**Kick-off: round robot vacuum cleaner that also wipes hard floors**

A brand that sells only online wants an entry-level robot for flats with hard floors and short carpet. It plans 100,000 a year. Buyers compare on price, and the brand pays for every return, so our factory cost must stay under €50 without the dock.

What it has to do:

- Get under sofas and between chair legs: at most 90 mm high and 360 mm across. At most 2.6 kg with its water.
- Run for 1.5 hours on a charge at a rated 25 W, from a 14.4 V battery, with 1,200 Pa of suction.
- Hold at least 0.45 l of dirt and 0.1 l of water. The wiping part comes off for carpets.
- Travel at 0.25 m/s or more, cross 10 mm door bars and clean right up to skirtings.
- Stop at stairs, and notice furniture by a light touch.

It uses the brand's present dock and adapter. The dock has two contacts 68 mm apart, which meet the underside 45 mm behind the robot's front edge, and a 38 kHz infrared beacon. The adapter gives 19 V, 0.6 A through a 5.5 x 2.1 mm plug.

Hair and tired batteries cause most returns in this trade. Owners must be able to empty the robot and clear hair without tools, and to change wearing parts and battery with a household screwdriver. Parcels get thrown: the boxed robot must survive a 0.8 m drop, and its battery must be switched off from everything that moves during transport.

We mould, press and machine in house, assemble boards and run final test. Suppliers nearby do castings, forgings, extrusions, sintered parts, rubber, springs, textiles, blow moulding, printed prototypes, motors and optics.

The designer's answer:

**What fits under 90 mm**

The brief asks for 25 W x 1.5 h = 37.5 Wh. At 14.4 V that means four lithium cells in series. Cells of 2,500 mAh would hold 36 Wh and be empty after 36 / 25 = 1.44 h. So I take 3,000 mAh, or 43.2 Wh, which at 25 W leaves something for ageing, at some extra cost. Four such 18650 cells make a block of 71 x 37 x 37 mm.

Navigation settles the height. A scanning turret adds some 20 mm. My stack already needs 79 mm: the blower ends 57.5 above the floor, the duct over it ends at 69.9, and deck and faceplate take 74 to 79. With a turret it would miss the limit, and the turret would also eat much of the €50. I steer by gyroscope and wheel encoders instead.

I make the body 320 mm across, and 326 over the bumper. Filling the 360 limit would take (360/326)² = 1.22 times the plastic in every large panel.

The wheel axle lies 3 mm from the centre, so the robot turns almost within its own circle. The roller can go ahead of the axle or behind it. Ahead, dirt would travel about 100 mm between the wheels to a rear bin, and hair would collect on the way. Behind, the throat is 25 mm long and 62 x 13 mm in section. I put the roller behind, the bin at the tail, and battery and caster toward the nose as a counterweight.

**Keeping the tyres loaded over a wet cloth**

The mop pad is 3 mm thick in a gap of 2.2 mm, so that it presses on the floor. With rigid wheels, caster and pad would carry the robot between them, and the tyres would lose their load until the cloth had flattened. So each wheel sits on an arm that swings about its motor's axis and drops 20 mm.

The arm's spring has 0.6 mm wire, a mean diameter of 6.0 and 28 coils: 81,500 x 0.6⁴ / (8 x 6³ x 28) = 0.22 N/mm. Stretched from 29 to 67.3 mm it pulls 8.4 N. At 29 mm above the pivot, against an axle 45 mm behind it, that gives 8.4 x 29 / 45 = 5.4 N at the tyre, plus the arm's own weight. With the tank off I estimate at least 7 N on each tyre, so the arm rests on its stop while the robot stands or rolls lightly. Pulling forward at rated torque presses the arm down by a further 3.2 x 34 / 45 = 2.4 N, so the body can then rise, and the roller head follows it by only 1.4 mm. A lower pivot or a softer spring must be found that keeps the roller down.

Brushed 12 V motors are the cheap choice. Three spur stages give 48/12 x 48/12 x 46/13 = 56.6:1. A motor torque of 2.5 mN m becomes 2.5 x 56.6 x 0.73 = 0.10 N m, or 3.2 N at a 32 mm radius. Two wheels give 6.4 N against a pad drag of about 1.5 N and the brushes. On a 10 mm bar, a tyre carrying 9 N needs 9 x 0.032 x 0.73 = 0.21 N m, and the drive peaks at 0.3. Grip is less certain, since the edge stands at 47° to the tyre.

The tyre's middle overhangs the outer bush, which therefore carries 9 x 24.25 / 14.5 = 15 N from the floor, and some 5 N more from the gear. That is light work for a steel axle in sintered bronze. The gears alternate acetal and PA6 behind a brass pinion.

**A roller that follows the floor**

A fixed roller would either miss hollows or dig into carpet. Mine hangs in a head that rises 2.8 mm and sinks 1.4 mm. The head pivots at mid-height of the throat, 5 mm from its end, so 4° of lift tilts the port's edges by only about half a millimetre, which the foam gasket follows.

The motor lies parallel to the roller, 38.5 mm away. Gears would need an idler to span that, so I use a toothed belt, 15:50. It gives 13.3 mN m x 3.33 x 0.9 = 0.04 N m, or 2.2 N at the bristle tips. The guard has finger latches, and the roller tilts out of a square drive socket, so clearing hair takes no tool.

Each side brush has a small motor and 30:1 of gearing: 0.03 N m, or 0.4 N at a 75 mm reach. A screw would hold the brush, but then clearing its hair would take a tool. So the square drive ends in a head 3.6 mm across, and the soft hub snaps over it with a lip 1 mm thick, whose hole is 3.1 wide. Pulling the brush off stretches that hole by 16%. With 30 N/mm² for the TPU, and 1.8 for the thick ring round the hole, the lip presses on the head with 30 x 0.16 / 1.8 x π x 3.35 x 1 = 28 N. Over slopes of 30° the pull is about as much, which fingers can manage.

**Air, dirt and water**

The 15 W blower is bought complete and stands on rubber pads. Air goes from roller to bin, through the filter, forward over the roller to the blower, and out through foam and slots in the side. The bin slides out to the rear. Its full-width lid lifts the filter with it.

A pump would control the water, but it costs money and needs wiring. Two felt wicks do the wetting, and four pairs of magnets hold the tank.

**Plastic, tools and wiring**

At 100,000 a year moulds cost little per robot, so every housing is moulded. ABS shrinks little, takes glue and thread-forming screws, and is cheap. Walls of about 2 mm with draft suit the large parts. Most moulds are plain two-plate tools. The chassis needs slides for its side openings, and the side brush's gear needs them for the neck behind its head. Pins, bushes, springs and foam come from standard processes.

The bumper moves 3.5 mm on two steel leaves, and its flags cut light barriers at half travel. Five infrared sensors look ahead and three look down.

One board of 110 x 87 mm lies over the battery with sockets round its edges. Leads rise through holes in the pocket roofs and end in keyed plugs. The wheel leads have slack for the swinging arms. A fuse and a rocker switch sit in the battery's circuit.

**Building and opening it**

Wheel arms, brush gearboxes, roller head and bin are built aside. The chassis takes the small electrical parts and the caster, then arms and covers, gearboxes, head, sensors, exhaust duct, blower and suction duct. The board and the bin follow, then the top shell on six screws, the bumper, and last the battery, guard and brushes. The battery lies under a cover with two screws and unplugs from below.

**Against the brief**

- Height: met, 79 mm, and under 82 with the tail on its pad.
- Width: met, 326 mm, or 330 over the soft brush tips.
- Mass: met by estimate, 2.3 kg with water.
- Running time: 14.4 x 3.0 / 25 = 1.73 h at 25 W, but I reckon with 2 A while cleaning, and 3.0 / 2 = 1.5 h leaves nothing for ageing.
- Rated power of 25 W: missed on paper, 14.4 x 2 = 28.8 W. A thriftier fan or roller drive is needed, and its draw is to be tested. Battery voltage: met, 14.4 V.
- Suction: the blower is rated at 1,200 Pa; what reaches the roller is to be tested. Filter and ducts take some, so if you measure there, the blower must be stronger.
- Dirt and water: about 0.51 l and 0.117 l by estimate, to be measured. The tank comes off: met.
- Speed: met, 85 rpm x π x 64 mm = 0.28 m/s.
- Door bars: to be tested. The nose clears 17 mm and the torque suffices, but grip may not: a square edge asks for a friction of tan 47° = 1.07, more than rubber surely gives, so the tyres need deeper lugs or a softer compound. The caster's fork, 4 mm above the floor, and the roller guard, at 2.7, have to slide over the bar.
- Skirtings: the brush tips reach 165 mm from the centre line and the bumper 163, so they touch the skirting by only 2 mm; how clean that leaves the edge is to be tested.
- Stairs and light touch: to be tested.
- Dock and adapter: met. The plates are 68 mm apart, 45 mm behind the front edge, and four receivers look for the beacon. The socket takes the 5.5 x 2.1 plug, and charging needs 16.8 x 0.5 = 8.4 W of the adapter's 11.4.
- Emptying without tools: met.
- Hair without tools: met for the roller, which tilts out, and the side brushes, which pull off by hand. How well their hubs hold has to be tested. For caster and wheels it isn't shown: the pull that frees the caster's pin, and a way to the wheels' axles, are still to be settled.
- Wearing parts and battery by screwdriver: met for brushes, scraper and battery, missed for the tyres. A worn tyre means opening the robot, since the wheel arm's spring and plug are freed from above. Can you accept that, or must both be within reach from below?
- Transport: the rocker cuts every drive, met. The drop is to be tested; ribs and bosses in the chassis have sharp roots, where I expect the first cracks. These roots must be rounded before the mould is cut, and checked for sink marks.
- Cost: not costed, which must be done before release. Brushed motors, no turret, wicks and plain ABS moulds serve it.

There are three more weak spots. The wicks have no valve, so a parked robot keeps wetting its pad. Someone could slip on the puddle, so the tank must get a valve that springs shut, and that the chassis pushes open only while the robot drives; it too costs money and needs wiring, though none into the tank, which has to come off. What pushes it, and where there is room for it, has still to be worked out. While the pad carries the tail, each tyre has only its spring's force and the arm's weight for grip. Whether that suffices must be measured, and the spring chosen so that the roller stays down too. When the robot is lifted, a hanging tyre can bend the side brush's bristles, so the wheel must drop less unless they spring back.

The model that follows doesn't have the water valve and the rounded roots yet. Please don't release it until both are in and the question of the tyres and the other open points are settled.

design.py (build123d, millimetres) builds the pieces and their assembly, and ends with product, the parts list, where each made piece names the folder of its shop programs. Its other words: bodies: what moves as one, the first standing still; joins: how the copies of a body hold; joints: a tree, each at 0 in the pose drawn; stops: copies that meet at the end of a range; couples: gears, screws, belts and cables; followers: pushed along until they touch; rolls: how it runs on the floor; springs: their two ends; cables: drawn only; order: each copy with the way it comes from, and how far; show: about six seconds of the product at work; along: threaded on before the wire is fixed; beside: lies by the product; bends: pressed aside as the other moves; limbs: a latch, tab or flap that bends as part of its piece; yearly: how many are made in a year; spec: the ratings, loads, sizes and flows of such a product; drives: what moves each axis; tools: tool points with their payload. Part 1 of 4:

FILE: design.py
"""The nose points to -y, and +x is its own left."""

from functools import cache
from math import acos, atan2, copysign, cos, degrees, dist, hypot, pi, radians, sin, sqrt, tan

from build123d import *


SIDES = (1, -1)  # left, right
DRAFT, SHUT_OFF = 0.6, 3  # degrees: on walls, and on the edges of openings where steel shuts on steel
WALL = 2
SEAM = 0.3  # round each cover
GATE_ROOM = 0.55  # between a gate and the next piece, for its vestige

# Screws for plastics: pilot, clearance hole, counterbore and boss
PILOT, CLEAR, SINK, BOSS = 1.7, 2.5, 4.7, 4.4  # 2.2 mm
BIG_PILOT, BIG_CLEAR, BIG_BOSS = 2.3, 3.3, 5.8  # 2.9 mm

# Body
BODY_R, FLAT_R, CONE_R = 160, 120, 150
BELLY_Z, CONE_Z, RIM_Z, PART_Z = 10, 18, 24, 26
SEAM_Z, DECK_Z, TOP_Z, FACEPLATE_T = 70, 74, 79, 2.5  # heights
RISER_R, FRONT_R = 146, 149.4  # the wall behind the bumper
SHOULDER = ((142, 2.5), (170, 13.5))  # the slanted line at which the rear wall begins
GATE_MARK = (10.5, -17.5)
CASE_SCREWS = [(s * x, y) for x, y in ((62.5, -122.5), (146.5, 17.7), (111, 75.5)) for s in SIDES]
CASE_SCREW_Z = 56
CROWN_R, FACEPLATE_R, LEDGE_R, LEDGE_Z, SHOULDER_Z = 146.2, 143.2, 152.2, 73.3, 75.6
BUTTON, BUTTON_D, BUTTON_BOARD_Z, BUTTON_SCREW_X = (0, -100), 20, 66.6, 17
VENT, VENT_Y, VENT_PITCH, VENT_COUNT, VENT_Z = (2.6, 13.5), 44.5, 4, 6, (41.5, 57.5)
JACK_Y, JACK_Z, JACK_SEAT, JACK_BACK = 44.5, 35, 150.6, 148.9
ROCKER, ROCKER_Z = (-113, 57.8), 15
SPEAKER, SPEAKER_D, SPEAKER_H = (-130.5, 60.5, 53.5), 28, 5  # behind the right slots

# Bumper
BUMPER_R, BUMPER_Y, BUMPER_TRAVEL = 163, 3.5, 3.5
BUMPER_END = ((140, -5), (170, 8.7))
STRIP_Z, BUMPER_Z, LIP_R, STRIP_BOSS_H, RUBBING_Z = 21, 23.7, 150, 7.5, (34, 39)
STRIP_SCREWS = [(s * 159 * sin(radians(a)), BUMPER_Y - 159 * cos(radians(a))) for a in (19.5, 52.8, 85) for s in SIDES]
STRIP_RIBS, STRIP_PANE = (10, 17.9, 42, 49.5, 76.5), 71.5  # degrees from the nose
TOOTH_Y = (-22, -16)  # the strip's stop tooth
WINDOW_ARC, WINDOW_Z = 62.5, (48, 61)  # degrees to each side of the nose, and heights
FLAG_X, FLAG_Z, BEAM_Y = 42, (64, 69.3), -128.5
FLAG_Y = BEAM_Y - BUMPER_TRAVEL / 2  # the flags cut the light barriers at half the bumper's travel
LEAF_X, LEAF_Y, LEAF_Z, LEAF_T, LEAF_W = 17, -150, 42, 0.25, 7
LEAF_HOLE_Y = LEAF_Y + 6.8

# Sensors, in degrees from the nose
DROP_ANGLES, DROP_R, DROP_Z, DROP_ROOF_Z = (0, 68.5, -68.5), 147, 17.3, 24
EYE_ANGLES, EYE_R, EYE_Z = (0, 34, -34, 60, -60), 153, 51
CUP_L, CUP_W, CUP_H, CUP_BARB_Z = 20, 8, 6.5, 5.9
# The dock's beams reach four receivers under the main board (x, y, turn), each through a notch in the front wall (angle, width)
RECEIVERS = [(s * x, y, s * turn) for x, y, turn in ((15, -136.5, 0), (51.5, -125, 45)) for s in SIDES]
RECEIVER_NOTCHES, RECEIVER_NOTCH_Z = [(s * angle, width) for angle, width in ((7, 9), (24.8, 18)) for s in SIDES], 50.2
TAPE_SENSOR, TAPE_SENSOR_SIZE = (-9, -129), (9, 7)

# Battery, charging plates and main board
PACK, PACK_Y, PACK_Z = (71, 37, 37), -72, 13.5  # four 18650 cells
WELL_X, WELL_Y, WELL_Z = 36.1, (-91.1, -52.9), 50.8
PLUG_BAY, PLUG_BAY_Z = (-35, -8.5, -54, -43), 42  # the pack is unplugged here, from below
CONNECTOR, CONNECTOR_SIZE, CONNECTOR_Z = (-17, -47.2), (11.6, 6.2), (-9, 8)
HATCH_X, HATCH_Y, HATCH_Z = 49, (-98.5, -41.5), 14
HATCH_SCREWS = [(s * 44.3, -84.5) for s in SIDES]
LABEL, LABEL_Y, LABEL_T = (64, 40), -66.5, 0.2
PLATE_X, PLATE_Y, PLATE, PLATE_T, PLATE_LEG = 34, -116, (18.4, 20), 0.5, 6
BOARD_X, BOARD_Y, BOARD_Z, BOARD_T = 55, (-139, -52), 58, 1.6
BOARD_SCREWS = [(s * 33, y) for y in (-66, -89) for s in SIDES]

# Caster
CASTER_Y, CASTER_D, CASTER_WELL_D, CASTER_ROOF_Z, CASTER_BOSS_Z = -119.5, 36.4, 39, 27.3, 39
TRAIL, CASTER_ROLLER_D, CASTER_ROLLER_W, STEM_D = 9.5, 18, 17, 4

# Wheel arms: u runs aft from the motor's axis, v up, and w outward from the motor's face
# They stand raised, as the robot's weight holds them, and drop by SWING when it is lifted
ARM_X, PIVOT_Y, PIVOT_Z = 100.5, -48, 34  # height
AXLE, SWING = (45, -2), 27
TYRE_D, TYRE_W, TYRE_X, LUGS, RIM_D = 64, 19, 128, 44, 56
ARM_SPLIT, ARM_W, ARM_WALL = 5.5, 17, 1.5
COLLAR_D, TRUNNION_D, SADDLE_X = 27.4, 8, (96, 120.5)
HORN, HORN_R, FINGER_D = (-8.5, 28.6), 2.6, 3
HORN_WEB_H = 19  # above the pivot; the web braces the horn against the first gear's wall
HOOK, EYE_D, ANCHOR_Y = (-5.5, 29), 1.8, 15.6  # the spring's eyes in the horn and on the chassis
ARM_SCREWS, ARM_SCREW_W = [(21.5, 18.7), (63.5, 2), (52, -19.3)], 0.5
HOOD_Z, TYRE_HOOD_Z, COVER_LEDGE_Z = 55.6, 66, 18
COVER_X, COVER_SCREWS = 57.5, [(64, -57.5, 13.5), (64, -23.5, 13.5), (127.5, -45, 16.2)]
SWITCH_X, SWITCH_PEG_X, LEVER_REACH = 90.8, 3.25, 6

# Gears, as (module, teeth, shift)
PINION, WHEEL_48, PINION_13, WHEEL_46, WHEEL_66 = (0.5, 12, 0.3), (0.5, 48, -0.3), (0.6, 13, 0.3), (0.6, 46, -0.3), (0.5, 66, -0.3)
BACKLASH, PIN_D, PIN_L, MOTOR_SHAFT_D, KNURL_D, MOTOR_SCREW_R = 0.07, 2, 16, 2, 2.06, 8.5
MOTOR_NOSE_D = 6.5
MOTOR_SEAT_D = MOTOR_NOSE_D + 0.1  # it centres the nose of an RF-370 or RF-500 motor, and so sets the first mesh
BUSH_ID, BUSH_OD, BUSH_L, JOURNAL_D, SQUARE, HEX = 6, 9, 4.5, 5.92, 4.2, 8

# Side brushes
BRUSH_X, BRUSH_Y, BRUSH_REACH = 90, -89, 75
TUFT_ROOT = (6, 4, 1.6)  # what the hub's arm is moulded round
BRUSH_ANGLES = {1: 187, -1: -2}
HUB_D, HUB_Z, SOCKET_R, SOCKET_Z, BRUSH_DROOP = 26, (7, 18.3), 22.5, 9.3, 15
DISH_R, DISH_Z, DISH_SLOPE, DISH_RING_D = 22, 19, 51, 35
GEARBOX_Z, GEARBOX_ANGLE, GEARBOX_R, GEARBOX_H, GEARBOX_EAR = 26.5, 20, 19.3, 11.5, 21.5

# Roller head
FRAME_X, FRAME_Y, FOOT_X, FOOT_Y = 96.6, (10.5, 81.7), -9, -17
FRAME_SCREWS = [(-91.8, -2.7), (87.8, 7), (-99.8, 67), (99.8, 67)]
FRAME_LEDGE_Z, HEAD_ROOF_Z = 14, 49
GUARD_X, GUARD_Y, GUARD_Z, HOUSING_Z = 91.5, (15, 73.5), 2.7, 10.5
MOUTH_X, MOUTH_Y = (-74, 79.4), (19.7, 49.7)
ROLLER_X, ROLLER_Y, ROLLER_Z = 2.7, 35.5, 18.3
ROLLER_D, CORE_D, CORE_L, CHAMBER_R, CHAMBER_WALL, V_SWING = 2 * ROLLER_Z, 22, 134, 19.2, 1.6, 5
ROLLER = (ROLLER_Y, ROLLER_Z)
CLAMP_SCREWS = [(ROLLER_X + 38.5 * k, 62) for k in (-1.5, -0.5, 0.5, 1.5)]
CLAMP_Y, CLAMP_Z, CORD_TEETH, GUARD_LATCH_X = (51.5, 65.7), 5.2, 22.7, 48.5
# The head swings about the middle of its throat, so that the seal stays on the bin. It stands on its bristles, and can rise 2.8 and sink 1.4 at the roller
FLOAT_AXIS, FLOAT, FLOAT_DOWN, FLOAT_PIN_D, FLOAT_PIN_X = (75, 33.5), 4, 2, 4.4, 85.3
BAR_Y, BAR_Z = (12.1, GUARD_Y[0] - 0.3), (17.3, 20.3)  # the two bars on which its front hangs
BELT_X, BELT_W, BELT_PITCH, BELT_TEETH, PULLEY_TEETH, BELT_WAY = -81.6, 4.6, 1.5, 85, (15, 50), 163.5  # 6.4 teeth of the small pulley mesh
BELT_TAKE_UP = 0.8  # each way, in the motor's slots
BELT_COVER_X, BELT_SCREWS = -82.8, [(14, 37.6), (52, 26)]
THROAT_X, THROAT_Y, THROAT_Z = 31, 80.15, (27, 40)

# Air way
FAN, FAN_D, FAN_Z = (24, -21), 56, (26, 57.5)
FAN_EARS, FAN_EAR_T, FAN_EAR_HOLE = [(-25, -23), (25, -23), (-25, 23)], 2, 6.3
# Each ear lies between two rubber pads on the ribs of a post, which passes through all three and seats the screw's washer
FAN_PAD, FAN_WASHER = (10, 6, 1), (9, 3.2, 0.8)  # outside, inside, thickness; the washer is ISO 7093 M3
FAN_RIB, FAN_SQUEEZE, FAN_PILOT = (9, 1.2), 0.1, BIG_PILOT + 0.1  # the deep pilot has draft, and is so much wider at its mouth
FAN_RIB_Z, FAN_SEAT_Z = FAN_Z[0] - FAN_PAD[2] + FAN_SQUEEZE, FAN_Z[0] + FAN_EAR_T + FAN_PAD[2] - FAN_SQUEEZE
DUCT_WALL, DUCT_X, DUCT_Z, DUCT_SCREWS = 1.5, 42, (58.5, 68.4), [(s * 45, 58) for s in SIDES]
EXHAUST_Z, EXHAUST_SCREWS = (31, 42, 68), [(63.5, 22), (63.5, 56), (95, 71.5)]  # outlet's floor, inlet's floor, top

# Bin
BAY = [(97, 80), (97.2, 90), (99, 95), (105, 95.6), (115, 121)]  # its throat flares, and so centres the bin
BIN_Y, BIN_TOP_Z, BIN_WALL, BIN_RAIL = 82.2, 69.6, 1.8, 1.5
BIN_SCREWS = [(s * x, y) for x, y in ((101.5, 111.5), (43, 144.5)) for s in SIDES]
GRIP_X, GRIP_Y = 15.5, (139, 155.5)
FILTER_X, FILTER_Y, FILTER_Z, FILTER_H = 56, (90.9, 128.7), 47.5, 10
LID_HINGE, KNUCKLE_R, KNUCKLE_X, LID_STOP_Y = (136, 67.4), 2.2, (36, 62), 139.8
LATCH_Y, LATCH_Z, LATCH_TRAVEL = 149.5, 50, 3.5

TANK_X, TANK_Y, TANK_R, TANK_WALL, TANK_OFF = 131, 80, 158, 1.2, 92
PAD_X, PAD_Y, PAD_R, PAD_T = 135, 81, 165, 3
MAGNETS, MAGNET_D, MAGNET_H = [(s * x, y) for x, y in ((60, 95), (14, 112.5)) for s in SIDES], 10, 3


def apart(first, second):
    """Centre distance of two gears."""
    return first[0] * (first[1] + second[1]) / 2


def polar(length, angle, start=(0, 0)):
    return start[0] + length * cos(radians(angle)), start[1] + length * sin(radians(angle))


def heading(a, b):
    return degrees(atan2(b[1] - a[1], b[0] - a[0]))


def lean(height, draft=DRAFT):
    return height * tan(radians(draft))


def elbow(a, reach_a, b, reach_b):
    """The point at these distances from a and b, to the left of the way from a to b."""
    span = dist(a, b)
    return polar(reach_a, heading(a, b) + degrees(acos((reach_a**2 + span**2 - reach_b**2) / (2 * reach_a * span))), a)


def belt_span():
    """The centre distance at which the belt is taut."""
    free = (BELT_TEETH - sum(PULLEY_TEETH) / 2) * BELT_PITCH
    step = (PULLEY_TEETH[1] - PULLEY_TEETH[0]) * BELT_PITCH / 2 / pi
    return (free + sqrt(free**2 - 8 * step**2)) / 4


ROLLER_MOTOR = polar(belt_span(), BELT_WAY, ROLLER)
FIRST_PIN = polar(apart(PINION, WHEEL_48), 21)
SECOND_PIN = elbow(FIRST_PIN, apart(PINION, WHEEL_48), AXLE, apart(PINION_13, WHEEL_46))
HORN_X = ARM_X + ARM_SPLIT + 1.5
FINGER = polar(27, heading((0, 0), HORN))
DROP_SWITCH = (SWITCH_X, PIVOT_Y + polar(hypot(*FINGER), heading((0, 0), FINGER) - SWING)[0] + FINGER_D / 2 + LEVER_REACH)
SPRING_Z = PIVOT_Z + HOOK[1]
IDLER = (apart(PINION, WHEEL_66), 0)
GEARBOX_EARS = [(IDLER[0] / 2, s * GEARBOX_EAR) for s in SIDES]
GEARBOX_LID_Z = GEARBOX_H + 1.5
ACROSS = Plane.YZ  # sketches in (y, z), drawn out along x
ALONG = Plane((0, 0, 0), x_dir=(-1, 0, 0), z_dir=(0, 1, 0))  # sketches in (-x, z), drawn out along y


# ---------------------------------------------------------------- sketches and drafted features


def polygon(points, r=0):
    face = Face(Wire.make_polygon(points))
    face = face if face.normal_at().Z > 0 else Face(Wire.make_polygon(points[::-1]))
    return face.fillet_2d(r, face.vertices()) if r else face


def rect(x0, x1, y0, y1, r=0):
    return polygon([(x0, y0), (x1, y0), (x1, y1), (x0, y1)], r)


def centred(at, width, height, r=0):
    return rect(at[0] - width / 2, at[0] + width / 2, at[1] - height / 2, at[1] + height / 2, r)


def disc(at, d):
    return Face(Wire.make_circle(d / 2, Plane((at[0], at[1], 0))))


def discs(points, d):
    return [disc(at, d) for at in points]


def belted(a, ra, b, rb):
    """The outline that a belt takes round two circles."""
    way, spread = heading(a, b), degrees(acos((ra - rb) / dist(a, b)))
    p = [polar(ra, way + spread, a), polar(ra, way - spread, a), polar(rb, way - spread, b), polar(rb, way + spread, b)]
    return Face(Wire([Edge.make_three_point_arc(p[0], polar(ra, way + 180, a), p[1]), Edge.make_line(p[1], p[2]),
                      Edge.make_three_point_arc(p[2], polar(rb, way, b), p[3]), Edge.make_line(p[3], p[0])]))


def merged(*faces):
    return faces[0].fuse(*faces[1:]).clean().faces()[0]


def grown(face, by):
    return Face(face.outer_wire().offset_2d(by, kind=Kind.INTERSECTION)) if by else face


def smoothed(face, r):
    """The outline with all its corners rounded."""
    ways = lambda vertex: [edge.tangent_at(vertex.center()) for edge in face.edges() if vertex in edge.vertices()]
    return face.fillet_2d(r, face.vertices().filter_by(lambda vertex: ways(vertex)[0].cross(ways(vertex)[-1]).length > 0.01))


def walled(points, r):
    """A pocket's outline, given anticlockwise. Each corner has the radius r on the side of the wall where it is an inside corner, and a wall more on the other."""
    face = polygon(points)
    for before, at, after in zip(points[-1:] + points, points, points[1:] + points):
        turns_left = (heading(at, after) - heading(before, at)) % 360 < 180
        face = face.fillet_2d(r if turns_left else r + WALL, face.vertices().sort_by_distance(at)[:1])
    return face


def symmetric(points):
    """A half outline at +x, closed by its mirror image."""
    return points + [(-x, y) for x, y in points[::-1]]


def paired(shapes):
    return [*shapes, *(s.mirror(Plane.YZ) for s in shapes)]


def from_nose(angle, shape):
    return shape.rotate(Axis.Z, angle)


def prism(sketch, z0, z1, draft=DRAFT, on=Plane.XY):
    """The sketch drawn out from z0 to z1; it narrows on its way by the draft."""
    solids = []
    for face in sketch if isinstance(sketch, list) else sketch.faces():
        solid = Solid.extrude(face.translate((0, 0, z0)), (0, 0, z1 - z0))
        if draft:
            flanks = [f for f in solid.faces() if abs(f.normal_at().Z) < 0.5]
            solid = solid.draft(flanks, Plane((0, 0, z0), z_dir=(0, 0, z1 - z0)), draft)
        solids.append(solid.transform_shape(on.reverse_transform))
    return solids


def barrel(sketch, z0, parting, z1, draft=DRAFT, on=Plane.XY):
    """The same, drafted both ways from a parting."""
    return [a.fuse(b).solid() for a, b in zip(prism(sketch, parting, z0, draft, on), prism(sketch, parting, z1, draft, on))]


def level(edges, z):
    """The edges that lie at this height."""
    return edges.filter_by(lambda edge: all(abs(edge.position_at(t).Z - z) < 1e-3 for t in (0, 0.4, 1)))


def corners(shape, inside=True):
    """The edges at which its faces meet in an inside corner, or else in an outside one."""
    normals, found = {}, ShapeList()
    for face in shape.faces():
        for edge in face.edges():
            normals.setdefault(edge, []).append(face.normal_at(edge.position_at(0.5)))
    for edge, pair in normals.items():
        if len(pair) == 2 and pair[0].get_angle(pair[1]) > 30 and (pair[0].cross(pair[1]).dot(edge.tangent_at(0.5)) < 0) == inside:
            found.append(edge)
    return found


def long_corners(shape, least, **spans):
    """Its inside corners that are at least so long, and whose middles lie within the spans given for X, Y and Z."""
    return corners(shape).filter_by(lambda edge: edge.length >= least and all(low < getattr(edge.center(), axis) < high for axis, (low, high) in spans.items()))


def blunt(sketch, z0, z1, r, draft=DRAFT):
    """Prisms whose edges at z1 are rounded: as pockets, they leave a radius round their floor."""
    return [solid.fillet(r, level(solid.edges(), z1)) for solid in prism(sketch, z0, z1, draft)]


def rooted(sketch, foot, top, r, draft=DRAFT):
    """Bosses that stand on a face at foot with a radius round their root, on a skirt that lies sunk in that face."""
    solids = []
    for face in sketch if isinstance(sketch, list) else sketch.faces():
        skirt = prism(grown(face, r + 0.1), foot, foot - copysign(0.5, top - foot), 0)[0]
        boss = skirt.fuse(*prism(face, foot, top, draft)).solid()
        solids.append(boss.fillet(r, level(corners(boss), foot)))
    return solids


def turned(profile, axis=Axis.Z):
    """A solid of revolution from (radius, z) points."""
    return Solid.revolve(Plane.XZ * polygon(profile), 360, axis)


def pad(sketch, z0, z1, draft=DRAFT, on=Plane.XY):
    add(prism(sketch, z0, z1, draft, on))


def pocket(sketch, z0, z1, draft=DRAFT, on=Plane.XY):
    cut(prism(sketch, z0, z1, draft, on))


def cut(solids):
    add(solids, mode=Mode.SUBTRACT)


def keep(solids):
    add(solids, mode=Mode.INTERSECT)


def gear(kind):
    """Involute teeth of 20 degrees, with one tooth on +x."""
    module, teeth, shift = kind
    pitch_r = module * teeth / 2
    base, root, tip = pitch_r * cos(radians(20)), pitch_r + module * (shift - 1.25), pitch_r + module * (shift + 1)
    involute = lambda r: degrees(tan(acos(base / r)) - acos(base / r))
    thick = module * (pi / 2 + 2 * shift * tan(radians(20))) - BACKLASH
    half = lambda r: degrees(thick / 2 / pitch_r) + involute(pitch_r) - involute(max(r, base))
    start = max(base, root)
    radii = start, start + 0.4 * (tip - start), tip
    edges = []
    for k in range(teeth):
        at = lambda r, side, k=k: polar(r, 360 * k / teeth + side * half(r))
        edges += [Edge.make_three_point_arc(*(at(r, side) for r in radii)) for side in SIDES]
        edges += [Edge.make_line(at(root, side), at(start, side)) for side in SIDES if start > root]
        edges += [Edge.make_line(at(tip, -1), at(tip, 1)), Edge.make_line(at(root, 1), at(root, -1, k + 1))]
    return Face(Wire(edges))


def meshed(angle, driver, at, driven, to):
    """The angle of a driven gear whose driver stands at that angle."""
    way = heading(at, to)
    return way + 180 + (180 - (angle - way) * driver[1]) / driven[1]


def hexagon(across):
    return polygon([polar(across / sqrt(3), 60 * k) for k in range(6)])


# ---------------------------------------------------------------- the skin, and what is sunk into it


def belly_z(r):
    return BELLY_Z + max(r - FLAT_R, 0) * (CONE_Z - BELLY_Z) / (CONE_R - FLAT_R)


@cache
def skin():
    """The round body up to the top shell."""
    return turned([(0, BELLY_Z), (FLAT_R, BELLY_Z), (CONE_R, CONE_Z), (BODY_R, RIM_Z), (BODY_R, PART_Z), (BODY_R - lean(SEAM_Z - PART_Z), SEAM_Z), (0, SEAM_Z)])


@cache
def skin_room():
    """The inside of the same."""
    r = BODY_R - 2.5
    return turned([(0, BELLY_Z + WALL), (FLAT_R - 0.3, BELLY_Z + WALL), (CONE_R - 0.8, CONE_Z + 1.85), (r, RIM_Z + 0.9), (r + lean(46), SEAM_Z + 1), (0, SEAM_Z + 1)])


def ahead_of(line, back=0):
    """All that lies ahead of a slanted line and its mirror image."""
    (x0, y0), (x1, y1) = line
    return polygon(symmetric([(x1, -180), (x1, y1 + back), (x0, y0 + back)]))


@cache
def dish(wall=0):
    """The hollow round the left side brush, open toward the rim."""
    r = DISH_R + 0.35 * wall
    plan = belted((BRUSH_X, BRUSH_Y), r, (BRUSH_X + 80, BRUSH_Y), r)
    return prism(plan, DISH_Z + wall, BELLY_Z - 2, -DISH_SLOPE)[0]


def wheel_cover_plan():
    return polygon([(COVER_X, -62.4), (125.3, -62.4), (133.6, -41.5), (117, -41.5), (117, -20), (COVER_X, -20)], 3)


def wheel_pockets():
    """Plans, heights and roof radii of the left wheel module's pockets."""
    arm = walled([(62.6, -54), (67.5, -54), (67.5, -62.4), (124, -62.4), (124, -38), (119, -38), (119, 21), (98.3, 21), (98.3, -30), (62.6, -30)], 1.4)
    return [(arm, HOOD_Z, 0.8), (rect(115.2, 139.2, -41.5, 35.5, 1.5), TYRE_HOOD_Z, 0.8), (wheel_cover_plan(), COVER_LEDGE_Z, SEAM)]


def frame_plan():
    x, (y0, y1) = FRAME_X, FRAME_Y
    return polygon([(-x, FOOT_Y), (FOOT_X, FOOT_Y), (FOOT_X, y0), (x, y0), (x, y1), (-x, y1)], 1.5)


def head_pocket():
    x, y0 = FRAME_X + SEAM, FRAME_Y[0] - SEAM
    return walled([(-x, 1), (-88.4, 1), (-88.4, FOOT_Y - SEAM), (FOOT_X - 3, FOOT_Y - SEAM), (FOOT_X - 3, y0), (x, y0), (x, 86), (-x, 86)], 1.5)


def bay_plan(by=0):
    """The bin's bay, with its sides moved out by so much."""
    side = [(x + by, y - by * (k in (2, 3))) for k, (x, y) in enumerate(BAY)]
    return polygon(symmetric([*side, (side[-1][0], 175)]))


def drop_plans(by=0):
    return [from_nose(a, centred((0, -DROP_R), CUP_L + 0.4 + 2 * by, CUP_W + 0.4 + 2 * by, 0.7 + by)) for a in DROP_ANGLES]


def on_gearbox(side, point):
    """Where a point of a side brush's gearbox lies in the robot."""
    x, y = polar(hypot(*point), 180 + GEARBOX_ANGLE + heading((0, 0), point), (BRUSH_X, BRUSH_Y))
    return side * x, y


def saddle(x, d, z0, z1):
    """A rib across the left arm's pocket, with half a bearing in it."""
    rib = prism(rect(x - 1, x + 1, -63.5, PIVOT_Y + d / 2 + 2), z1, z0, -DRAFT)[0]
    return rib - prism(disc((PIVOT_Y, PIVOT_Z), d + 0.4), x - 3, x + 3, 0, ACROSS)


def horn_stop():
    """The y at which the horn meets the roof when the wheel hangs."""
    tilt = radians(90 - heading((0, 0), HORN) + SWING)
    return PIVOT_Y + (HOOD_Z + WALL - PIVOT_Z) * tan(tilt) + HORN_R / cos(tilt)


def head_ribs():
    """The bearings of the head's trunnions, open below, and the ribs that end its lift."""
    (y, z), d = FLOAT_AXIS, FLOAT_PIN_D + 0.3
    bearing = prism(rect(FLOAT_PIN_X - 2.5, FLOAT_PIN_X + 1.5, y - 5, y + 4.7), z - FLOAT_PIN_D / 2, HEAD_ROOF_Z + 1, -DRAFT)[0]
    bearing -= prism(merged(disc(FLOAT_AXIS, d), centred((y, z - 2), d, 4)), 0, FLOAT_PIN_X + 0.3, 0, ACROSS)
    lifted = polar(dist(FLOAT_AXIS, ROLLER), heading(FLOAT_AXIS, ROLLER) - FLOAT, FLOAT_AXIS)
    return [bearing, *prism(centred((50, lifted[0]), 1.4, 12), lifted[1] + CHAMBER_R + CHAMBER_WALL, HEAD_ROOF_Z + 1, -DRAFT)]


def vent_slots(side):
    """Two rows for the exhaust on the left, the upper one for the speaker on the right."""
    rows = VENT_Z if side > 0 else VENT_Z[1:]
    slots = [centred((VENT_Y + VENT_PITCH * k, z), *VENT, 1) for k in range(VENT_COUNT) for z in rows]
    return prism(slots, side * 142, side * 160, 0, ACROSS)


JACK_PLANE = Plane((0, JACK_Y, JACK_Z), x_dir=(0, 0, 1), z_dir=(-1, 0, 0))
FAN_POSTS = [(FAN[0] + x, FAN[1] + y) for x, y in FAN_EARS]
GEARBOX_POSTS = [on_gearbox(s, ear) for s in SIDES for ear in GEARBOX_EARS]
BRUSHES = [(s * BRUSH_X, BRUSH_Y) for s in SIDES]
PLATES = [(s * PLATE_X, PLATE_Y) for s in SIDES]
LEDGE_SCREWS = [(s * x, y) for x, y, _ in COVER_SCREWS for s in SIDES]


def jack_recess():
    return prism(centred((0, 0), 16, 11, 2.5), JACK_SEAT, 200, -1, JACK_PLANE)[0]


def head_land():
    """The mould's land in the rear opening of the head's pocket: the side walls' ends lean with it."""
    top = BAY[0][1] - lean(HEAD_ROOF_Z - PART_Z)
    section = polygon([(top - 1, PART_Z), (top + lean(HEAD_ROOF_Z - PART_Z, SHUT_OFF), PART_Z), (top, HEAD_ROOF_Z), (top - 1, HEAD_ROOF_Z)])
    return prism(section, -100, 100, 0, ACROSS)[0]


def eye_windows():
    """The windows through which the mould forms the undersides of the springs' tongues."""
    return paired(prism(rect(HORN_X - 1.9, HORN_X + 1.9, ANCHOR_Y - 2.5, ANCHOR_Y + 2.4), SPRING_Z - 1.2, HOOD_Z - 1, -SHUT_OFF))


def drop_ways():
    """Each drop sensor's plug, 5.5 x 3.2, passes its roof, and its cup snaps over the edge of that hole."""
    holes = [from_nose(a, rect(-4, 4, 0.3 - DROP_R, 5.3 - DROP_R, 0.5)) for a in DROP_ANGLES]
    return prism(holes, DROP_ROOF_Z - CUP_H + CUP_BARB_Z - 0.05, PART_Z + 1, -SHUT_OFF)


def middle_pockets():
    """Plans, heights and roof radii of the hatch, the battery's well and plug bay, the caster's well, the head's pocket and its frame's ledge."""
    return [(rect(-HATCH_X, HATCH_X, *HATCH_Y, 4), HATCH_Z, SEAM), (rect(-WELL_X, WELL_X, *WELL_Y, 1.2), WELL_Z, 0.7), (rect(*PLUG_BAY, 1.2), PLUG_BAY_Z, 0.5),
            (disc((0, CASTER_Y), CASTER_WELL_D), CASTER_ROOF_Z, 1), (head_pocket(), HEAD_ROOF_Z, 1), (grown(frame_plan(), SEAM + 0.1), FRAME_LEDGE_Z, 0)]


def chassis_pockets(wall=0):
    """All that is sunk into the underside; with a wall, the hoods that stand over it inside."""
    z = BELLY_Z - 1
    plans = [*middle_pockets(), (centred(ROCKER, 15.6, 21.6, 1), ROCKER_Z, 0)]
    plans += [(ear, FRAME_LEDGE_Z, 0) for ear in discs(FRAME_SCREWS[1:], 7.8)]
    plans += [(ring, DISH_Z + 1, 0) for ring in discs(BRUSHES, DISH_RING_D)]
    plans += [(tube, CASE_SCREW_Z, 0.6) for tube in discs(CASE_SCREWS, 8)]
    plans += [(plan, DROP_ROOF_Z, 0) for plan in drop_plans()]
    left = [*wheel_pockets(), (rect(141.9, 152, TOOTH_Y[0] - lean(STRIP_Z - BELLY_Z + 3.7), TOOTH_Y[1] + BUMPER_TRAVEL + lean(STRIP_Z - BELLY_Z + 3.7)), RIM_Z + 0.1, 0)]
    sink = lambda plans: [s for plan, top, r in plans for s in (blunt(plan, z, top, r) if r and not wall else prism(grown(plan, wall), z, top + wall))]
    return sink(plans) + paired([*sink(left), dish(wall)])


def bay_wall_plan():
    """The inner face of the wall round the bin's bay."""
    by = BIN_RAIL + 2.7
    return merged(bay_plan(by), rect(-BAY[0][0] - by, BAY[0][0] + by, BAY[0][1] - 2.7, 90))


def hood_roots():
    """The radii of half a wall with which the large hoods rise from the floor and from each other."""
    r, z = WALL / 2, BELLY_Z - 1
    outside = lambda pockets: [(grown(plan, WALL), top + WALL) for plan, top, _ in pockets]
    hatch, well, plug_bay, caster, head, ledge = outside(middle_pockets())
    arms, tyres, covers = ([(plan, top), (plan.mirror(Plane.YZ), top)] for plan, top in outside(wheel_pockets()))
    floor, bay = (disc((0, 0), 2 * BODY_R), BELLY_Z + WALL), (bay_wall_plan(), SEAM_Z)
    roots = []
    for bases, hoods in (([floor], [hatch, caster, ledge, *covers, bay]), ([floor], arms + tyres), ([hatch], [well, plug_bay, caster]), ([plug_bay], [well]),
                         (covers, arms + tyres), ([head], [*arms, bay]), (arms, tyres)):
        foot = bases[0][1]
        sheet = prism(rect(-180, 180, -180, 180), foot, foot - 0.5, 0)[0].fuse(*prism([plan for plan, _ in hoods], z, foot + 2 * r)).clean().solid()
        sheet = sheet.fillet(r, level(corners(sheet), foot))
        roots += [root for plan, _ in bases for root in (sheet & prism(plan, z, foot + 1.5 * r)[0]).solids()]
    return roots


def chassis_room():
    """The room inside the chassis, round its hoods, posts and ribs."""
    z, roof = BELLY_Z - 1, HEAD_ROOF_Z + WALL
    post = lambda points, d, top, foot=z: prism(discs(points, d), top, foot, -DRAFT)
    with BuildPart() as room:
        add(skin_room())
        fillet(level(room.edges(), RIM_Z + 0.9), WALL / 2)
        front = skin_room() - turned([(RISER_R - 2, 5), (RISER_R - 1.78, PART_Z), (FRONT_R - 2.5, PART_Z), (FRONT_R - 2.5 + lean(46), SEAM_Z + 2), (175, SEAM_Z + 2), (175, 5)])
        front = front.fillet(WALL / 2, corners(front, inside=False).filter_by_position(Axis.Z, z, RIM_Z))
        cut(prism(ahead_of(SHOULDER, 2.8), 4, SEAM_Z + 3)[0] - front)
        cut(chassis_pockets(WALL))
        pocket(bay_wall_plan(), z, SEAM_Z + 2)
        # Radii up the tall corners between hoods and walls, and at the hoods' feet
        fillet(corners(room.part, inside=False).filter_by(lambda edge: edge.bounding_box().size.Z > 36 and edge.center().Y < 100), WALL / 2)
        for root in hood_roots():
            cut(root)
        cut([*post(GEARBOX_POSTS, BOSS, GEARBOX_Z + GEARBOX_H - 1.6), *post(FAN_POSTS, BIG_BOSS, FAN_SEAT_Z),
             *post(BOARD_SCREWS, 5, BOARD_Z, WELL_Z), *post(DUCT_SCREWS, BOSS, DUCT_Z[1] - DUCT_WALL, roof - 1), *post(EXHAUST_SCREWS, BOSS, EXHAUST_Z[2] - DUCT_WALL, roof - 1),
             *post([(0, CASTER_Y)], 8, CASTER_BOSS_Z, CASTER_ROOF_Z), *post(HATCH_SCREWS + FRAME_SCREWS, BOSS + 0.4, 22), *post(LEDGE_SCREWS, BOSS + 0.4, 25.5),
             *post(CASE_SCREWS, 9.6, CASE_SCREW_Z + 3.5, CASE_SCREW_Z)])
        # Crossed ribs on the blower's posts
        for turn in (45, -45):
            pocket([Pos(*at) * Rot(0, 0, turn) * centred((0, 0), *FAN_RIB) for at in FAN_POSTS], FAN_RIB_Z, z, -DRAFT)
        # Fins that carry the front of the main board, and pads for the bumper's leaves and the charging socket's nut
        cut(paired(prism(rect(23, 24.2, -147, -135), BOARD_Z, z, -DRAFT) + prism(rect(LEAF_X - 2.1, LEAF_X + 2.1, -149, LEAF_HOLE_Y + 1), LEAF_Z + 3, z, -DRAFT)))
        # Webs that tie the tyres' hoods to their neighbours
        cut(paired(prism(rect(139.5, 147, -44, -22), PART_Z, z, -DRAFT) + prism(centred((143, CASE_SCREWS[2][1]), 7, 8), CASE_SCREW_Z + WALL, z, -DRAFT)))
        # Ribs from hood to hood, and from the screw tubes to the wall
        ribs = [(rect(37, 66, -56.6, -55.4), 32), (rect(115.5, 143, 74.9, 76.1), 46), (from_nose(27, rect(-0.6, 0.6, -148, -141.5)), 50)]
        cut(paired([prism(rib, top, z, -DRAFT)[0] for rib, top in ribs]) + prism(rect(-34.6, -33.4, -52, -18), 36, z, -DRAFT))
        pocket(rect(-160, -JACK_BACK, JACK_Y - 7, JACK_Y + 9), JACK_Z + 9.6, z, -DRAFT)
        # The speaker slides down between a fin and two fingers, onto two ribs
        x, y, middle = SPEAKER
        pocket(rect(x + lean(5), x + 1.3, y - 10, y + 10), middle + 5, z, -DRAFT)
        pocket([centred((x - 3, y + s * 6.5), 7, 1.2) for s in SIDES], middle - sqrt((SPEAKER_D / 2) ** 2 - 5.9**2) - 0.05, z, -DRAFT)
        pocket([centred((x - SPEAKER_H - 1, y + s * 6.5), 1.6, 1.6) for s in SIDES], middle - 7, z, -DRAFT)
        # A collar grips the tape sensor
        seat = centred(TAPE_SENSOR, *TAPE_SENSOR_SIZE, 1)
        pocket(grown(seat, 1.2) - grown(seat, -0.04), CASTER_ROOF_Z + 1, CASTER_ROOF_Z + WALL + 3, 0)
    return room.part


def make_chassis():
    roof = HOOD_Z + WALL
    with BuildPart() as chassis:
        add(skin())
        # The front wall stands back for the bumper
        gap = turned([(RISER_R, 5), (RISER_R + 0.2, RIM_Z), (FRONT_R, RIM_Z), (FRONT_R, PART_Z), (FRONT_R - lean(46), SEAM_Z + 2), (175, SEAM_Z + 2), (175, 5)])
        cut(gap & barrel(ahead_of(SHOULDER), 4, PART_Z, SEAM_Z + 3, -DRAFT)[0])
        pad(drop_plans(1.4), PART_Z, DROP_Z)
        add(paired(prism(rect(LEAF_X - 4, LEAF_X + 4, LEAF_Y, -146.5), PART_Z, LEAF_Z + 4, 0)))
        # Level seats for the charging plates
        pocket([centred(at, 25.6, 28.6, 3.8) for at in PLATES], BELLY_Z - 1, BELLY_Z + 0.5, 0)
        pad([centred(at, 24, 27, 3) for at in PLATES], BELLY_Z, CONE_Z - 1, -DRAFT)
        cut(chassis_room())
        pocket([centred(at, 20.6, 23.4, 1.2) for at in PLATES], BELLY_Z + WALL, CONE_Z + 2, -DRAFT)
        # Pockets, with the upper halves of the arms' and the head's bearings left standing in them
        ribs = paired([saddle(x, d, HOOD_Z + 1, PIVOT_Z + 0.1) for x, d in zip(SADDLE_X, (COLLAR_D, TRUNNION_D))] + head_ribs())
        cut([hollow - ribs for hollow in chassis_pockets()])
        # The wheel covers' pockets open into the tyres' pockets, so that no fin stands between them
        pocket(paired([rect(122, 131.3, -44, -40)]), BELLY_Z - 1, COVER_LEDGE_Z)
        # The bay: the bin slides on the step between its two parts
        pocket(bay_plan(), PART_Z + 0.5, BELLY_Z - 1, -DRAFT)
        cut(prism(bay_plan(BIN_RAIL + 0.5), PART_Z, SEAM_Z + 1, -DRAFT)[0] - head_land())
        pocket(rect(-DUCT_X - 0.5, DUCT_X + 0.5, 75, 83), DUCT_Z[0], SEAM_Z + 1, -DRAFT)
        # Notches beside the tyres' hoods, and for the obstacle sensors, the dock's beams and the bumper's flags
        hood = prism(grown(wheel_pockets()[1][0], WALL + 0.05), BELLY_Z - 1, TYRE_HOOD_Z + WALL + 0.05)
        cut(paired([prism(rect(136, 152, -47, -30), PART_Z + 0.2, SEAM_Z + 1, -DRAFT)[0] - hood]))
        pocket([from_nose(a, centred((0, -148), CUP_L + 0.1, 8)) for a in EYE_ANGLES], EYE_Z, SEAM_Z + 1, -DRAFT)
        pocket([from_nose(a, centred((0, -148), width, 6)) for a, width in RECEIVER_NOTCHES], RECEIVER_NOTCH_Z, SEAM_Z + 1, -DRAFT)
        pocket([centred((s * FLAG_X, -142), 4, 10) for s in SIDES], FLAG_Z[0] - 1, SEAM_Z + 1, -DRAFT)
        # On the wheel hoods: a pillar whose tongue has the spring's eye, over a window for the mould, and the switch's pegs, whose corners crush in its 2 mm holes
        pad(paired([rect(HORN_X - 1.8, HORN_X + 1.8, ANCHOR_Y - 2.35, ANCHOR_Y + 6.2, 0.8)]), roof - 1, SPRING_Z + 1.2)
        cut(eye_windows())
        pocket(paired([disc((HORN_X, ANCHOR_Y), EYE_D)]), SPRING_Z - 1.2, SPRING_Z + 1.2, 0)
        pad([Pos(s * (SWITCH_X + k * SWITCH_PEG_X), DROP_SWITCH[1]) * hexagon(1.9) for s in SIDES for k in SIDES], roof - 1, roof + 5.5, 0)
        # Screw holes
        blind = lambda points, d, mouth, end: prism(discs(points, d), mouth, end, 0)
        cut([*blind(GEARBOX_POSTS, PILOT, 38, 28.5), *prism(discs(FAN_POSTS[:2], FAN_PILOT), FAN_SEAT_Z, HATCH_Z + 1.2),
             *prism(discs(FAN_POSTS[2:], FAN_PILOT), FAN_SEAT_Z, BELLY_Z + 3),
             *blind(BOARD_SCREWS, PILOT, BOARD_Z, WELL_Z + 1.2), *blind(DUCT_SCREWS + EXHAUST_SCREWS, PILOT, SEAM_Z, 58.5), *blind(HATCH_SCREWS + FRAME_SCREWS, PILOT, 13, 21),
             *blind(LEDGE_SCREWS, PILOT, 17, 24.2), *blind(CASE_SCREWS, BIG_CLEAR, 50, 60), *blind(CASE_SCREWS, 6.6, 60, CASE_SCREW_Z + WALL),
             *blind([(0, CASTER_Y)], STEM_D + 0.2, 20, 45), *blind(BRUSHES, 12.6, 15, 25),
             *prism(discs([(s * LEAF_X, LEAF_Z) for s in SIDES], PILOT), LEAF_Y - 1, LEAF_HOLE_Y, 0, ALONG)])
        # Ways through the roofs for horns and cables; rocker cut-out 19.2 x 12.9 (KCD1); slots for the plates' legs
        horn_way = merged(rect(HORN_X - 2, HORN_X + 2, -60, horn_stop()), centred((HORN_X - 4, PIVOT_Y + FINGER[0]), 6, FINGER_D + 1.4))
        ways = paired(prism(horn_way, HOOD_Z - 1, roof + 1, 0) + prism(rect(69, 78, -38, -33, 2), HOOD_Z - 1, roof + 1, 0))
        ways += prism(grown(centred(CONNECTOR, *CONNECTOR_SIZE), 0.1), PLUG_BAY_Z - 1, PLUG_BAY_Z + 3, 0) + prism(rect(-22, -13.5, -8, 4, 2), HEAD_ROOF_Z - 1, HEAD_ROOF_Z + 3, 0)
        ways += drop_ways()
        ways += prism(centred(ROCKER, 12.9, 19.2), ROCKER_Z - 1, ROCKER_Z + 3, 0)
        ways += prism([centred((x + s * (PLATE[0] / 2 - 0.5), y), 1.2, PLATE[1] + 0.1) for x, y in PLATES for s in SIDES], BELLY_Z - 1, BELLY_Z + 3, 0)
        cut(ways)
        # Exhaust and speaker slots, and the charging socket's hole in its recess
        cut(vent_slots(1) + vent_slots(-1))
        pocket(disc((0, 0), 8.1), JACK_BACK - 1, JACK_SEAT, 0, JACK_PLANE)
        cut(jack_recess())
        # The gate's dimple, and the ring round one screw hole
        pocket(disc(GATE_MARK, 17) - disc(GATE_MARK, 5), BELLY_Z - 1, BELLY_Z + 0.5, 0)
        pocket(disc(CASE_SCREWS[4], 10.4), BELLY_Z - 1, belly_z(hypot(*CASE_SCREWS[4])) + 1.5, 0)
    return chassis.part


def wheel_cover():
    plan = grown(wheel_cover_plan(), -SEAM) - [rect(99.7, 120, -25.6, -15), rect(112, 120, -36, -15), rect(0, COVER_X + GATE_ROOM, -70, -15)]
    screws = [at[:2] for at in COVER_SCREWS]
    with BuildPart() as cover:
        pad(plan, BELLY_Z - 1, COVER_LEDGE_Z, 1)
        cut(skin_room() - dish(WALL) - prism(discs(screws, 7), COVER_LEDGE_Z, BELLY_Z - 1, -1))
        add([saddle(x, d, BELLY_Z - 1, PIVOT_Z - 0.1) - prism(rect(80, 130, -70, -58), PIVOT_Z, 5) for x, d in zip(SADDLE_X, (COLLAR_D, TRUNNION_D))])
        keep(skin() - dish())
        fillet([edge for x in SADDLE_X for edge in long_corners(cover.part, 3, X=(x - 1.5, x + 1.5))], 0.8)
        cut([s for x, y, z in COVER_SCREWS for s in prism(disc((x, y), SINK), z, BELLY_Z - 1, -DRAFT)])
        pocket(discs(screws, CLEAR), BELLY_Z + WALL, COVER_LEDGE_Z, -1)
    return cover.part


def wheel_cover_land():
    """The mould's parting follows the left cover's outer face, up the belly's cone and into the brush's dish."""
    return turned([(FLAT_R, BELLY_Z), (200, BELLY_Z), (200, belly_z(200))]).fuse(dish()).clean().solid()


def make_left_wheel_cover():
    with BuildPart() as cover:
        add(wheel_cover())
    return cover.part


def make_right_wheel_cover():
    with BuildPart() as cover:
        add(wheel_cover())
        mirror(about=Plane.YZ, mode=Mode.REPLACE)
    return cover.part


def make_battery_cover():
    plan = grown(rect(-HATCH_X, HATCH_X, *HATCH_Y, 4), -SEAM - 0.1)
    with BuildPart() as cover:
        pad(plan, BELLY_Z, HATCH_Z)
        pocket(grown(plan, -1.5), BELLY_Z + WALL, HATCH_Z + 1, 0)
        pad(discs(HATCH_SCREWS, 7.4), BELLY_Z + 1, HATCH_Z, 0)
        pad([centred((x, PACK_Y), 1.2, PACK[1] - 3) for x in (-26, 0, 26)], BELLY_Z + 1, PACK_Z, 0)
        pocket(discs(HATCH_SCREWS, SINK), BELLY_Z, BELLY_Z + WALL, 0)
        pocket(discs(HATCH_SCREWS, CLEAR), BELLY_Z, HATCH_Z, 0)
        pocket(centred((0, LABEL_Y), LABEL[0] + 0.6, LABEL[1] + 0.6, 4.3), BELLY_Z, BELLY_Z + LABEL_T, 0)
    return cover.part


def make_label():
    with BuildPart() as label:
        with BuildSketch():
            RectangleRounded(*LABEL, 4)
        extrude(amount=LABEL_T)
    return label.part


BUTTON_SCREWS = [(BUTTON[0] + s * BUTTON_SCREW_X, BUTTON[1]) for s in SIDES]
CATCH_Y = 145.3  # the rib that the bin's latch holds on


def make_top_shell():
    rim = BODY_R - lean(SEAM_Z - PART_Z)
    with BuildPart() as shell:
        with BuildSketch(Plane.XZ) as section:
            Polygon((0, SEAM_Z), (rim, SEAM_Z), (rim - 0.1, SHOULDER_Z), (CROWN_R, SHOULDER_Z), (CROWN_R - 0.1, TOP_Z), (FACEPLATE_R + SEAM, TOP_Z),
                    (FACEPLATE_R + SEAM, TOP_Z - FACEPLATE_T), (0, TOP_Z - FACEPLATE_T), align=None)
            fillet(section.vertices().filter_by(lambda v: v.X > rim - 1 and v.Y > SEAM_Z), 4)
            fillet(section.vertices().filter_by(lambda v: v.X > CROWN_R - 1 and v.Y > TOP_Z - 0.1), 1.8)
        revolve(axis=Axis.Z)
        # In front it steps down to the ledge on which the bumper's lip slides
        step = turned([(LEDGE_R + 0.05, SEAM_Z - 1), (LEDGE_R, LEDGE_Z), (CROWN_R + 0.1, LEDGE_Z), (CROWN_R + 0.05, TOP_Z), (175, TOP_Z), (175, SEAM_Z - 1)])
        cut(step & prism(ahead_of(SHOULDER, 0.5), TOP_Z + 1, SEAM_Z - 2)[0])
        room = turned([(0, SEAM_Z - 1), (rim - 2, SEAM_Z - 1), (rim - 2.1, 72), (rim - 3.7, SHOULDER_Z - WALL), (CROWN_R - 2.4, SHOULDER_Z - WALL), (CROWN_R - 2.8, DECK_Z), (0, DECK_Z)])
        cut(room - (ahead := prism(ahead_of(SHOULDER, 2.5), DECK_Z + 1, SEAM_Z - 2)[0]) + (ahead & prism(disc((0, 0), 2 * (CROWN_R - 1.9)), SEAM_Z - 1, DECK_Z)[0]))
        # Ribs that close the bay, guide the bin, keep its lid down and catch its latch
        ribs = [rect(-99, 99, 78, 79.4), rect(-20, 20, CATCH_Y, CATCH_Y + 1.8), *paired([rect(x, x + 1.2, 79, 130) for x in (47.4, 78)])]
        pad(ribs, SEAM_Z, DECK_Z + 0.5, -DRAFT)
        pocket([polygon([(y - run, SEAM_Z), (y + 0.5, SEAM_Z), (y + 0.5, SEAM_Z + rise)]) for y, run, rise in ((130, 8, 3), (CATCH_Y + 1.8, 1, 1))], -80, 80, 0, ACROSS)
        # Fins with a lip keep the obstacle sensors in their notches, and a fork the speaker in its cradle
        for angle in EYE_ANGLES:
            back = CUP_H + 0.1 - EYE_R
            pad([from_nose(angle, rect(x - 0.6, x + 0.6, 0.5 - LEDGE_R, back + 1.4)) for x in (-6, 6)], EYE_Z + CUP_W + 0.05, SEAM_Z + 0.5, -DRAFT)
            pad([from_nose(angle, rect(x - 0.5, x + 0.5, back, back + 1.3)) for x in (-6, 6)], EYE_Z + CUP_W - 1.3, EYE_Z + CUP_W + 1, 0)
        x, y, z = SPEAKER
        pad(rect(x - SPEAKER_H - 1.8, x + 1.8, y - 0.7, y + 0.7), z + SPEAKER_D / 2 - 2.5, DECK_Z + 0.5, -DRAFT)
        pocket(rect(x - SPEAKER_H - 0.1, x + 0.3, y - 2, y + 2), z, z + SPEAKER_D / 2 + 0.15, 0)
        pad(discs(CASE_SCREWS, 6.2), CASE_SCREW_Z + WALL, DECK_Z + 0.5, -DRAFT)
        pad(discs(BUTTON_SCREWS, BOSS), BUTTON_BOARD_Z + BOARD_T, DECK_Z + 0.5, -DRAFT)
        pocket(discs(CASE_SCREWS, BIG_PILOT + 0.15), CASE_SCREW_Z, 72, 0.7)
        pocket(discs(BUTTON_SCREWS, PILOT), BUTTON_BOARD_Z, DECK_Z + 0.5, 0)
        pocket(disc(BUTTON, BUTTON_D + 0.4), DECK_Z - 1, TOP_Z, 0)
        # The faceplate's gate lies over this dimple
        pocket(disc((0, 0), 10), TOP_Z - FACEPLATE_T, TOP_Z - FACEPLATE_T - GATE_ROOM, 60)
    return shell.part


def make_faceplate():
    with BuildPart() as plate:
        with BuildSketch():
            Circle(FACEPLATE_R)
            with Locations(BUTTON):
                Circle(BUTTON_D / 2 + 0.3, mode=Mode.SUBTRACT)
        extrude(amount=FACEPLATE_T)
        chamfer(plate.edges().group_by(Axis.Z)[-1], 0.4)
    return plate.part


PLUNGER_Z, BUTTON_STEM_Z, BUTTON_FOAM = 72.5, 73.5, (4, 1.5)  # the foam takes up the tolerances between stem and switch

def make_button():
    r = BUTTON_D / 2
    with BuildPart() as button:
        with BuildSketch(Plane.XZ):
            Polygon((0, BUTTON_STEM_Z), (1.7, BUTTON_STEM_Z), (1.8, TOP_Z - 1.6), (r - 1.5, TOP_Z - 1.6), (r - 1.4, DECK_Z - 1.2), (r + 1.5, DECK_Z - 1.2),
                    (r + 1.5, DECK_Z), (r, DECK_Z), (r - 0.1, TOP_Z - 0.4), (r - 0.5, TOP_Z), (0, TOP_Z), align=None)
        revolve(axis=Axis.Z)
    return button.part


def make_button_foam():
    with BuildPart() as foam:
        pad(disc((0, 0), BUTTON_FOAM[0]), 0, BUTTON_FOAM[1], 0)
    return foam.part


# ---------------------------------------------------------------- bumper


def bumper_r(z):
    return BUMPER_R - lean(z - BUMPER_Z)


def bumper_ring(z0, z1, outside, inside):
    """A band that follows the bumper's wall, between two distances from its outer face."""
    return Pos(0, BUMPER_Y) * turned([(bumper_r(z0) + inside, z0), (bumper_r(z0) + outside, z0), (bumper_r(z1) + outside, z1), (bumper_r(z1) + inside, z1)])


def window_plan(by=0):
    """A wedge from the bumper's centre, so that the window's ends stand square to the wall."""
    end = polar(2 * BUMPER_R, WINDOW_ARC - 90, (0, BUMPER_Y))
    return grown(polygon([(0, BUMPER_Y), *symmetric([end, (end[0], -200)])]), by)


def make_bumper():
    top, lip = SHOULDER_Z, SHOULDER_Z - WALL
    with BuildPart() as bumper:
        with BuildSketch(Plane.XZ.offset(-BUMPER_Y)) as section:
            Polygon((BUMPER_R, BUMPER_Z), (bumper_r(top), top), (140, top), (140, lip + 0.3), (bumper_r(lip) - WALL, lip), (BUMPER_R - WALL, BUMPER_Z), align=None)
            fillet(section.vertices().filter_by(lambda v: v.X > 150 and v.Y > top - 0.1), 4)
            fillet(section.vertices().filter_by(lambda v: 150 < v.X < 161 and lip - 0.1 < v.Y < lip + 0.1), 2)
        revolve(axis=Axis((0, BUMPER_Y, 0), (0, 0, 1)))
        pocket(disc((0, 0), 2 * LIP_R), lip - 1, top + 1, 0)
        pad(discs(STRIP_SCREWS, BOSS + 0.35), BUMPER_Z + STRIP_BOSS_H, BUMPER_Z, 1)
        pocket(discs(STRIP_SCREWS, PILOT), BUMPER_Z, BUMPER_Z + 6.2, 0)
        keep(prism(ahead_of(BUMPER_END), BUMPER_Z - 1, top + 1))
        pocket(window_plan(), *WINDOW_Z, 0)
        # The flags that enter the optical switches
        flags = prism([rect(s * FLAG_X - 0.7, s * FLAG_X + 0.7, *FLAG_Z) for s in SIDES], FLAG_Y, -160, -DRAFT, ALONG)
        add([flag & bumper_ring(WINDOW_Z[1], lip, -1, -40) for flag in flags])
    return bumper.part


def make_bumper_window():
    with BuildPart() as window:
        add(bumper_ring(WINDOW_Z[0] + 0.05, WINDOW_Z[1] - 0.05, 0, -WALL))
        keep(prism(window_plan(-0.05), *WINDOW_Z))
    return window.part


def make_rubbing_strip():
    with BuildPart() as strip:
        add(bumper_ring(*RUBBING_Z, 1.2, 0))
        keep(prism(rect(-170, 170, -170, -48), *RUBBING_Z))
    return strip.part


def make_bumper_strip():
    r = BUMPER_R - 0.5
    round_it = lambda angle, face: paired([from_nose(angle, face).translate((0, BUMPER_Y))])
    with BuildPart() as strip:
        with BuildSketch(Plane.XY.offset(STRIP_Z)):
            with Locations((0, BUMPER_Y)):
                Circle(r)
            with Locations((0, 1.5)):
                Circle(151.7, mode=Mode.SUBTRACT)
            add(paired([polygon([(147, -31), (153, -39), (158, -20), (158, 2), (147, -4)]), rect(142.6, 148, *TOOTH_Y)]))
            # Room for the three drop sensors
            add(polygon(symmetric([(13, -157), (16, -145)])), mode=Mode.SUBTRACT)
            add(paired([from_nose(DROP_ANGLES[1], polygon([(-21, -147), (-15, -155), (13, -155), (16, -147)]))]), mode=Mode.SUBTRACT)
            add(ahead_of(BUMPER_END), mode=Mode.INTERSECT)
        extrude(amount=BUMPER_Z - STRIP_Z, dir=(0, 0, 1))
        # Its edge is bevelled, ribs cross it, and a pane is sunk beside each outer drop sensor
        cut(Pos(0, BUMPER_Y) * turned([(r - 1, STRIP_Z), (r + 1, STRIP_Z), (r + 1, STRIP_Z + 2)]))
        pad([rib for angle in STRIP_RIBS for rib in round_it(angle, rect(-0.6, 0.6, 1.3 - r, 7.8 - r))], STRIP_Z, STRIP_Z - 0.5, 0)
        pocket(round_it(STRIP_PANE, rect(-4, 4, 1.6 - r, 4.8 - r, 0.5)), STRIP_Z, STRIP_Z + 0.8, 0)
        pocket(discs(STRIP_SCREWS, SINK - 0.2), STRIP_Z, STRIP_Z + 1.5, 0)
        pocket(discs(STRIP_SCREWS, CLEAR), STRIP_Z, BUMPER_Z, 0)
    return strip.part


def bent(legs, thickness, radius):
    """The side view of a strip that starts along +x with its underside on y = 0; legs: (length, degrees of the bend after it)."""
    under, over, at, way = [], [], (0, 0), 0
    for length, angle in legs:
        end = polar(length, way, at)
        under.append(Edge.make_line(at, end))
        over.append(Edge.make_line(polar(thickness, way + 90, at), polar(thickness, way + 90, end)))
        at = end
        if angle:
            r = radius + thickness if angle > 0 else -radius
            centre = polar(r, way + 90, at)
            under.append(Edge.make_three_point_arc(*(polar(r, way - 90 + k * angle / 2, centre) for k in range(3))))
            over.append(Edge.make_three_point_arc(*(polar(r - thickness, way - 90 + k * angle / 2, centre) for k in range(3))))
            way += angle
            at = polar(r, way - 90, centre)
    return Face(Wire([*under, *over, Edge.make_line((0, 0), (0, thickness)), Edge.make_line(at, polar(thickness, way + 90, at))]))


LEAF_LEGS, LEAF_BEND_R, LEAF_HOLE = [(10, 3.1), (19.6, -35), (4, 0)], 2, 4


def make_bumper_leaf():
    with BuildPart() as leaf:
        extrude(Plane.XZ * bent(LEAF_LEGS, LEAF_T, LEAF_BEND_R), amount=LEAF_W / 2, both=True)
        pocket(disc((LEAF_HOLE, 0), CLEAR), -1, 1, 0)
    return leaf.part


PLATE_DIMPLE = (10, 2.4, 0.5)  # length, width, height
PLATE_BARB_Z = PLATE_T + WALL + 0.1
PLATE_TAB = (2.8, 7)  # on each leg, for a push-on receptacle 2.8 x 0.5 to DIN 46244


def make_charging_plate():
    """Its face lies on z = 0 to PLATE_T; the legs rise into the chassis, and their barbs hold above its floor."""
    (width, length), t, barb, tab, top = PLATE, PLATE_T, PLATE_BARB_Z, PLATE_TAB[0] / 2, PLATE_LEG + PLATE_TAB[1]
    leg = [(length / 2, -1), (length / 2, barb), (length / 2 + 0.5, barb), (length / 2 - 0.5, PLATE_LEG), (tab, PLATE_LEG), (tab, top - 0.6), (tab - 0.4, top)]
    with BuildPart() as plate:
        with BuildSketch(Plane.XZ) as section:
            add(rect(-width / 2, width / 2, 0, top))
            fillet(section.vertices().group_by(Axis.Y)[0], 2 * t)
            add(rect(t - width / 2, width / 2 - t, t, top + 2, t), mode=Mode.SUBTRACT)
        extrude(amount=length / 2 + 0.5, both=True)
        keep(prism(polygon(symmetric(leg)), -width, width, 0, ACROSS))
        dimple = centred((0, 0), *PLATE_DIMPLE[:2], 1)
        pad(dimple, -PLATE_DIMPLE[2], 0, -45)
        pocket(dimple, t - PLATE_DIMPLE[2], t, -45)
    return plate.part


CUP_PART_Z, CUP_RECESS = CUP_H - 1, 0.45


def cup_slot():
    """It frees the snap arm, and opens through the cup's side."""
    return prism(rect(1.1 + 1.3 - OPTIC_X, OPTIC_X - 1.3 - 1.1, 0.15 - SENSOR_BOARD[1] / 2, CUP_W / 2 + 2), CUP_H, 1.1, SHUT_OFF)[0]


def make_sensor_cup():
    """Opaque, with its face on z = 0. Emitter and receiver each look through a tunnel, which lets no ray lean over 21 degrees toward the other."""
    room, edge, barb = grown(centred((0, 0), *SENSOR_BOARD), 0.15), CUP_W / 2, CUP_BARB_Z
    half = room.bounding_box().max.Y
    with BuildPart() as cup:
        add(barrel(centred((0, 0), CUP_L, CUP_W, 0.6), 0, CUP_PART_Z, CUP_H))
        # The gate lies in a recess, so that its vestige clears the seat
        pocket(centred((CUP_L / 2, 0), 2 * CUP_RECESS, 4), CUP_PART_Z, CUP_H, -DRAFT)
        pocket(room, SENSOR_BOARD_Z, CUP_H, 0)
        pocket(paired([rect(OPTIC_X - 1.3, OPTIC_X + 3.4, 0.3 - half, half - 0.3, 0.4)]), SENSOR_BOARD_Z, 0)
        cut(cup_slot())
        # A snap arm, which has room to bend beside the board
        arm = polygon([(edge - 1.1, 1), (edge - 0.06, 1), (edge, barb), (edge + 0.58, barb), (edge + 0.58, barb + 0.3), (edge - 0.05, barb + 1.5), (edge - 1.02, barb + 1.5)])
        add(standing(arm, -CUP_ARM_W / 2, CUP_ARM_W / 2, 1))
    return cup.part


SENSOR_BOARD, SENSOR_BOARD_Z, SENSOR_BOARD_T, OPTIC_X, CUP_ARM_W = (17.6, 5.2), 4.6, 1.0, 5.3, 3.9


# ---------------------------------------------------------------- wheel modules

ARM_INSIDE, ARM_RADIUS = (ARM_WALL, ARM_W - ARM_WALL), ARM_WALL / 2
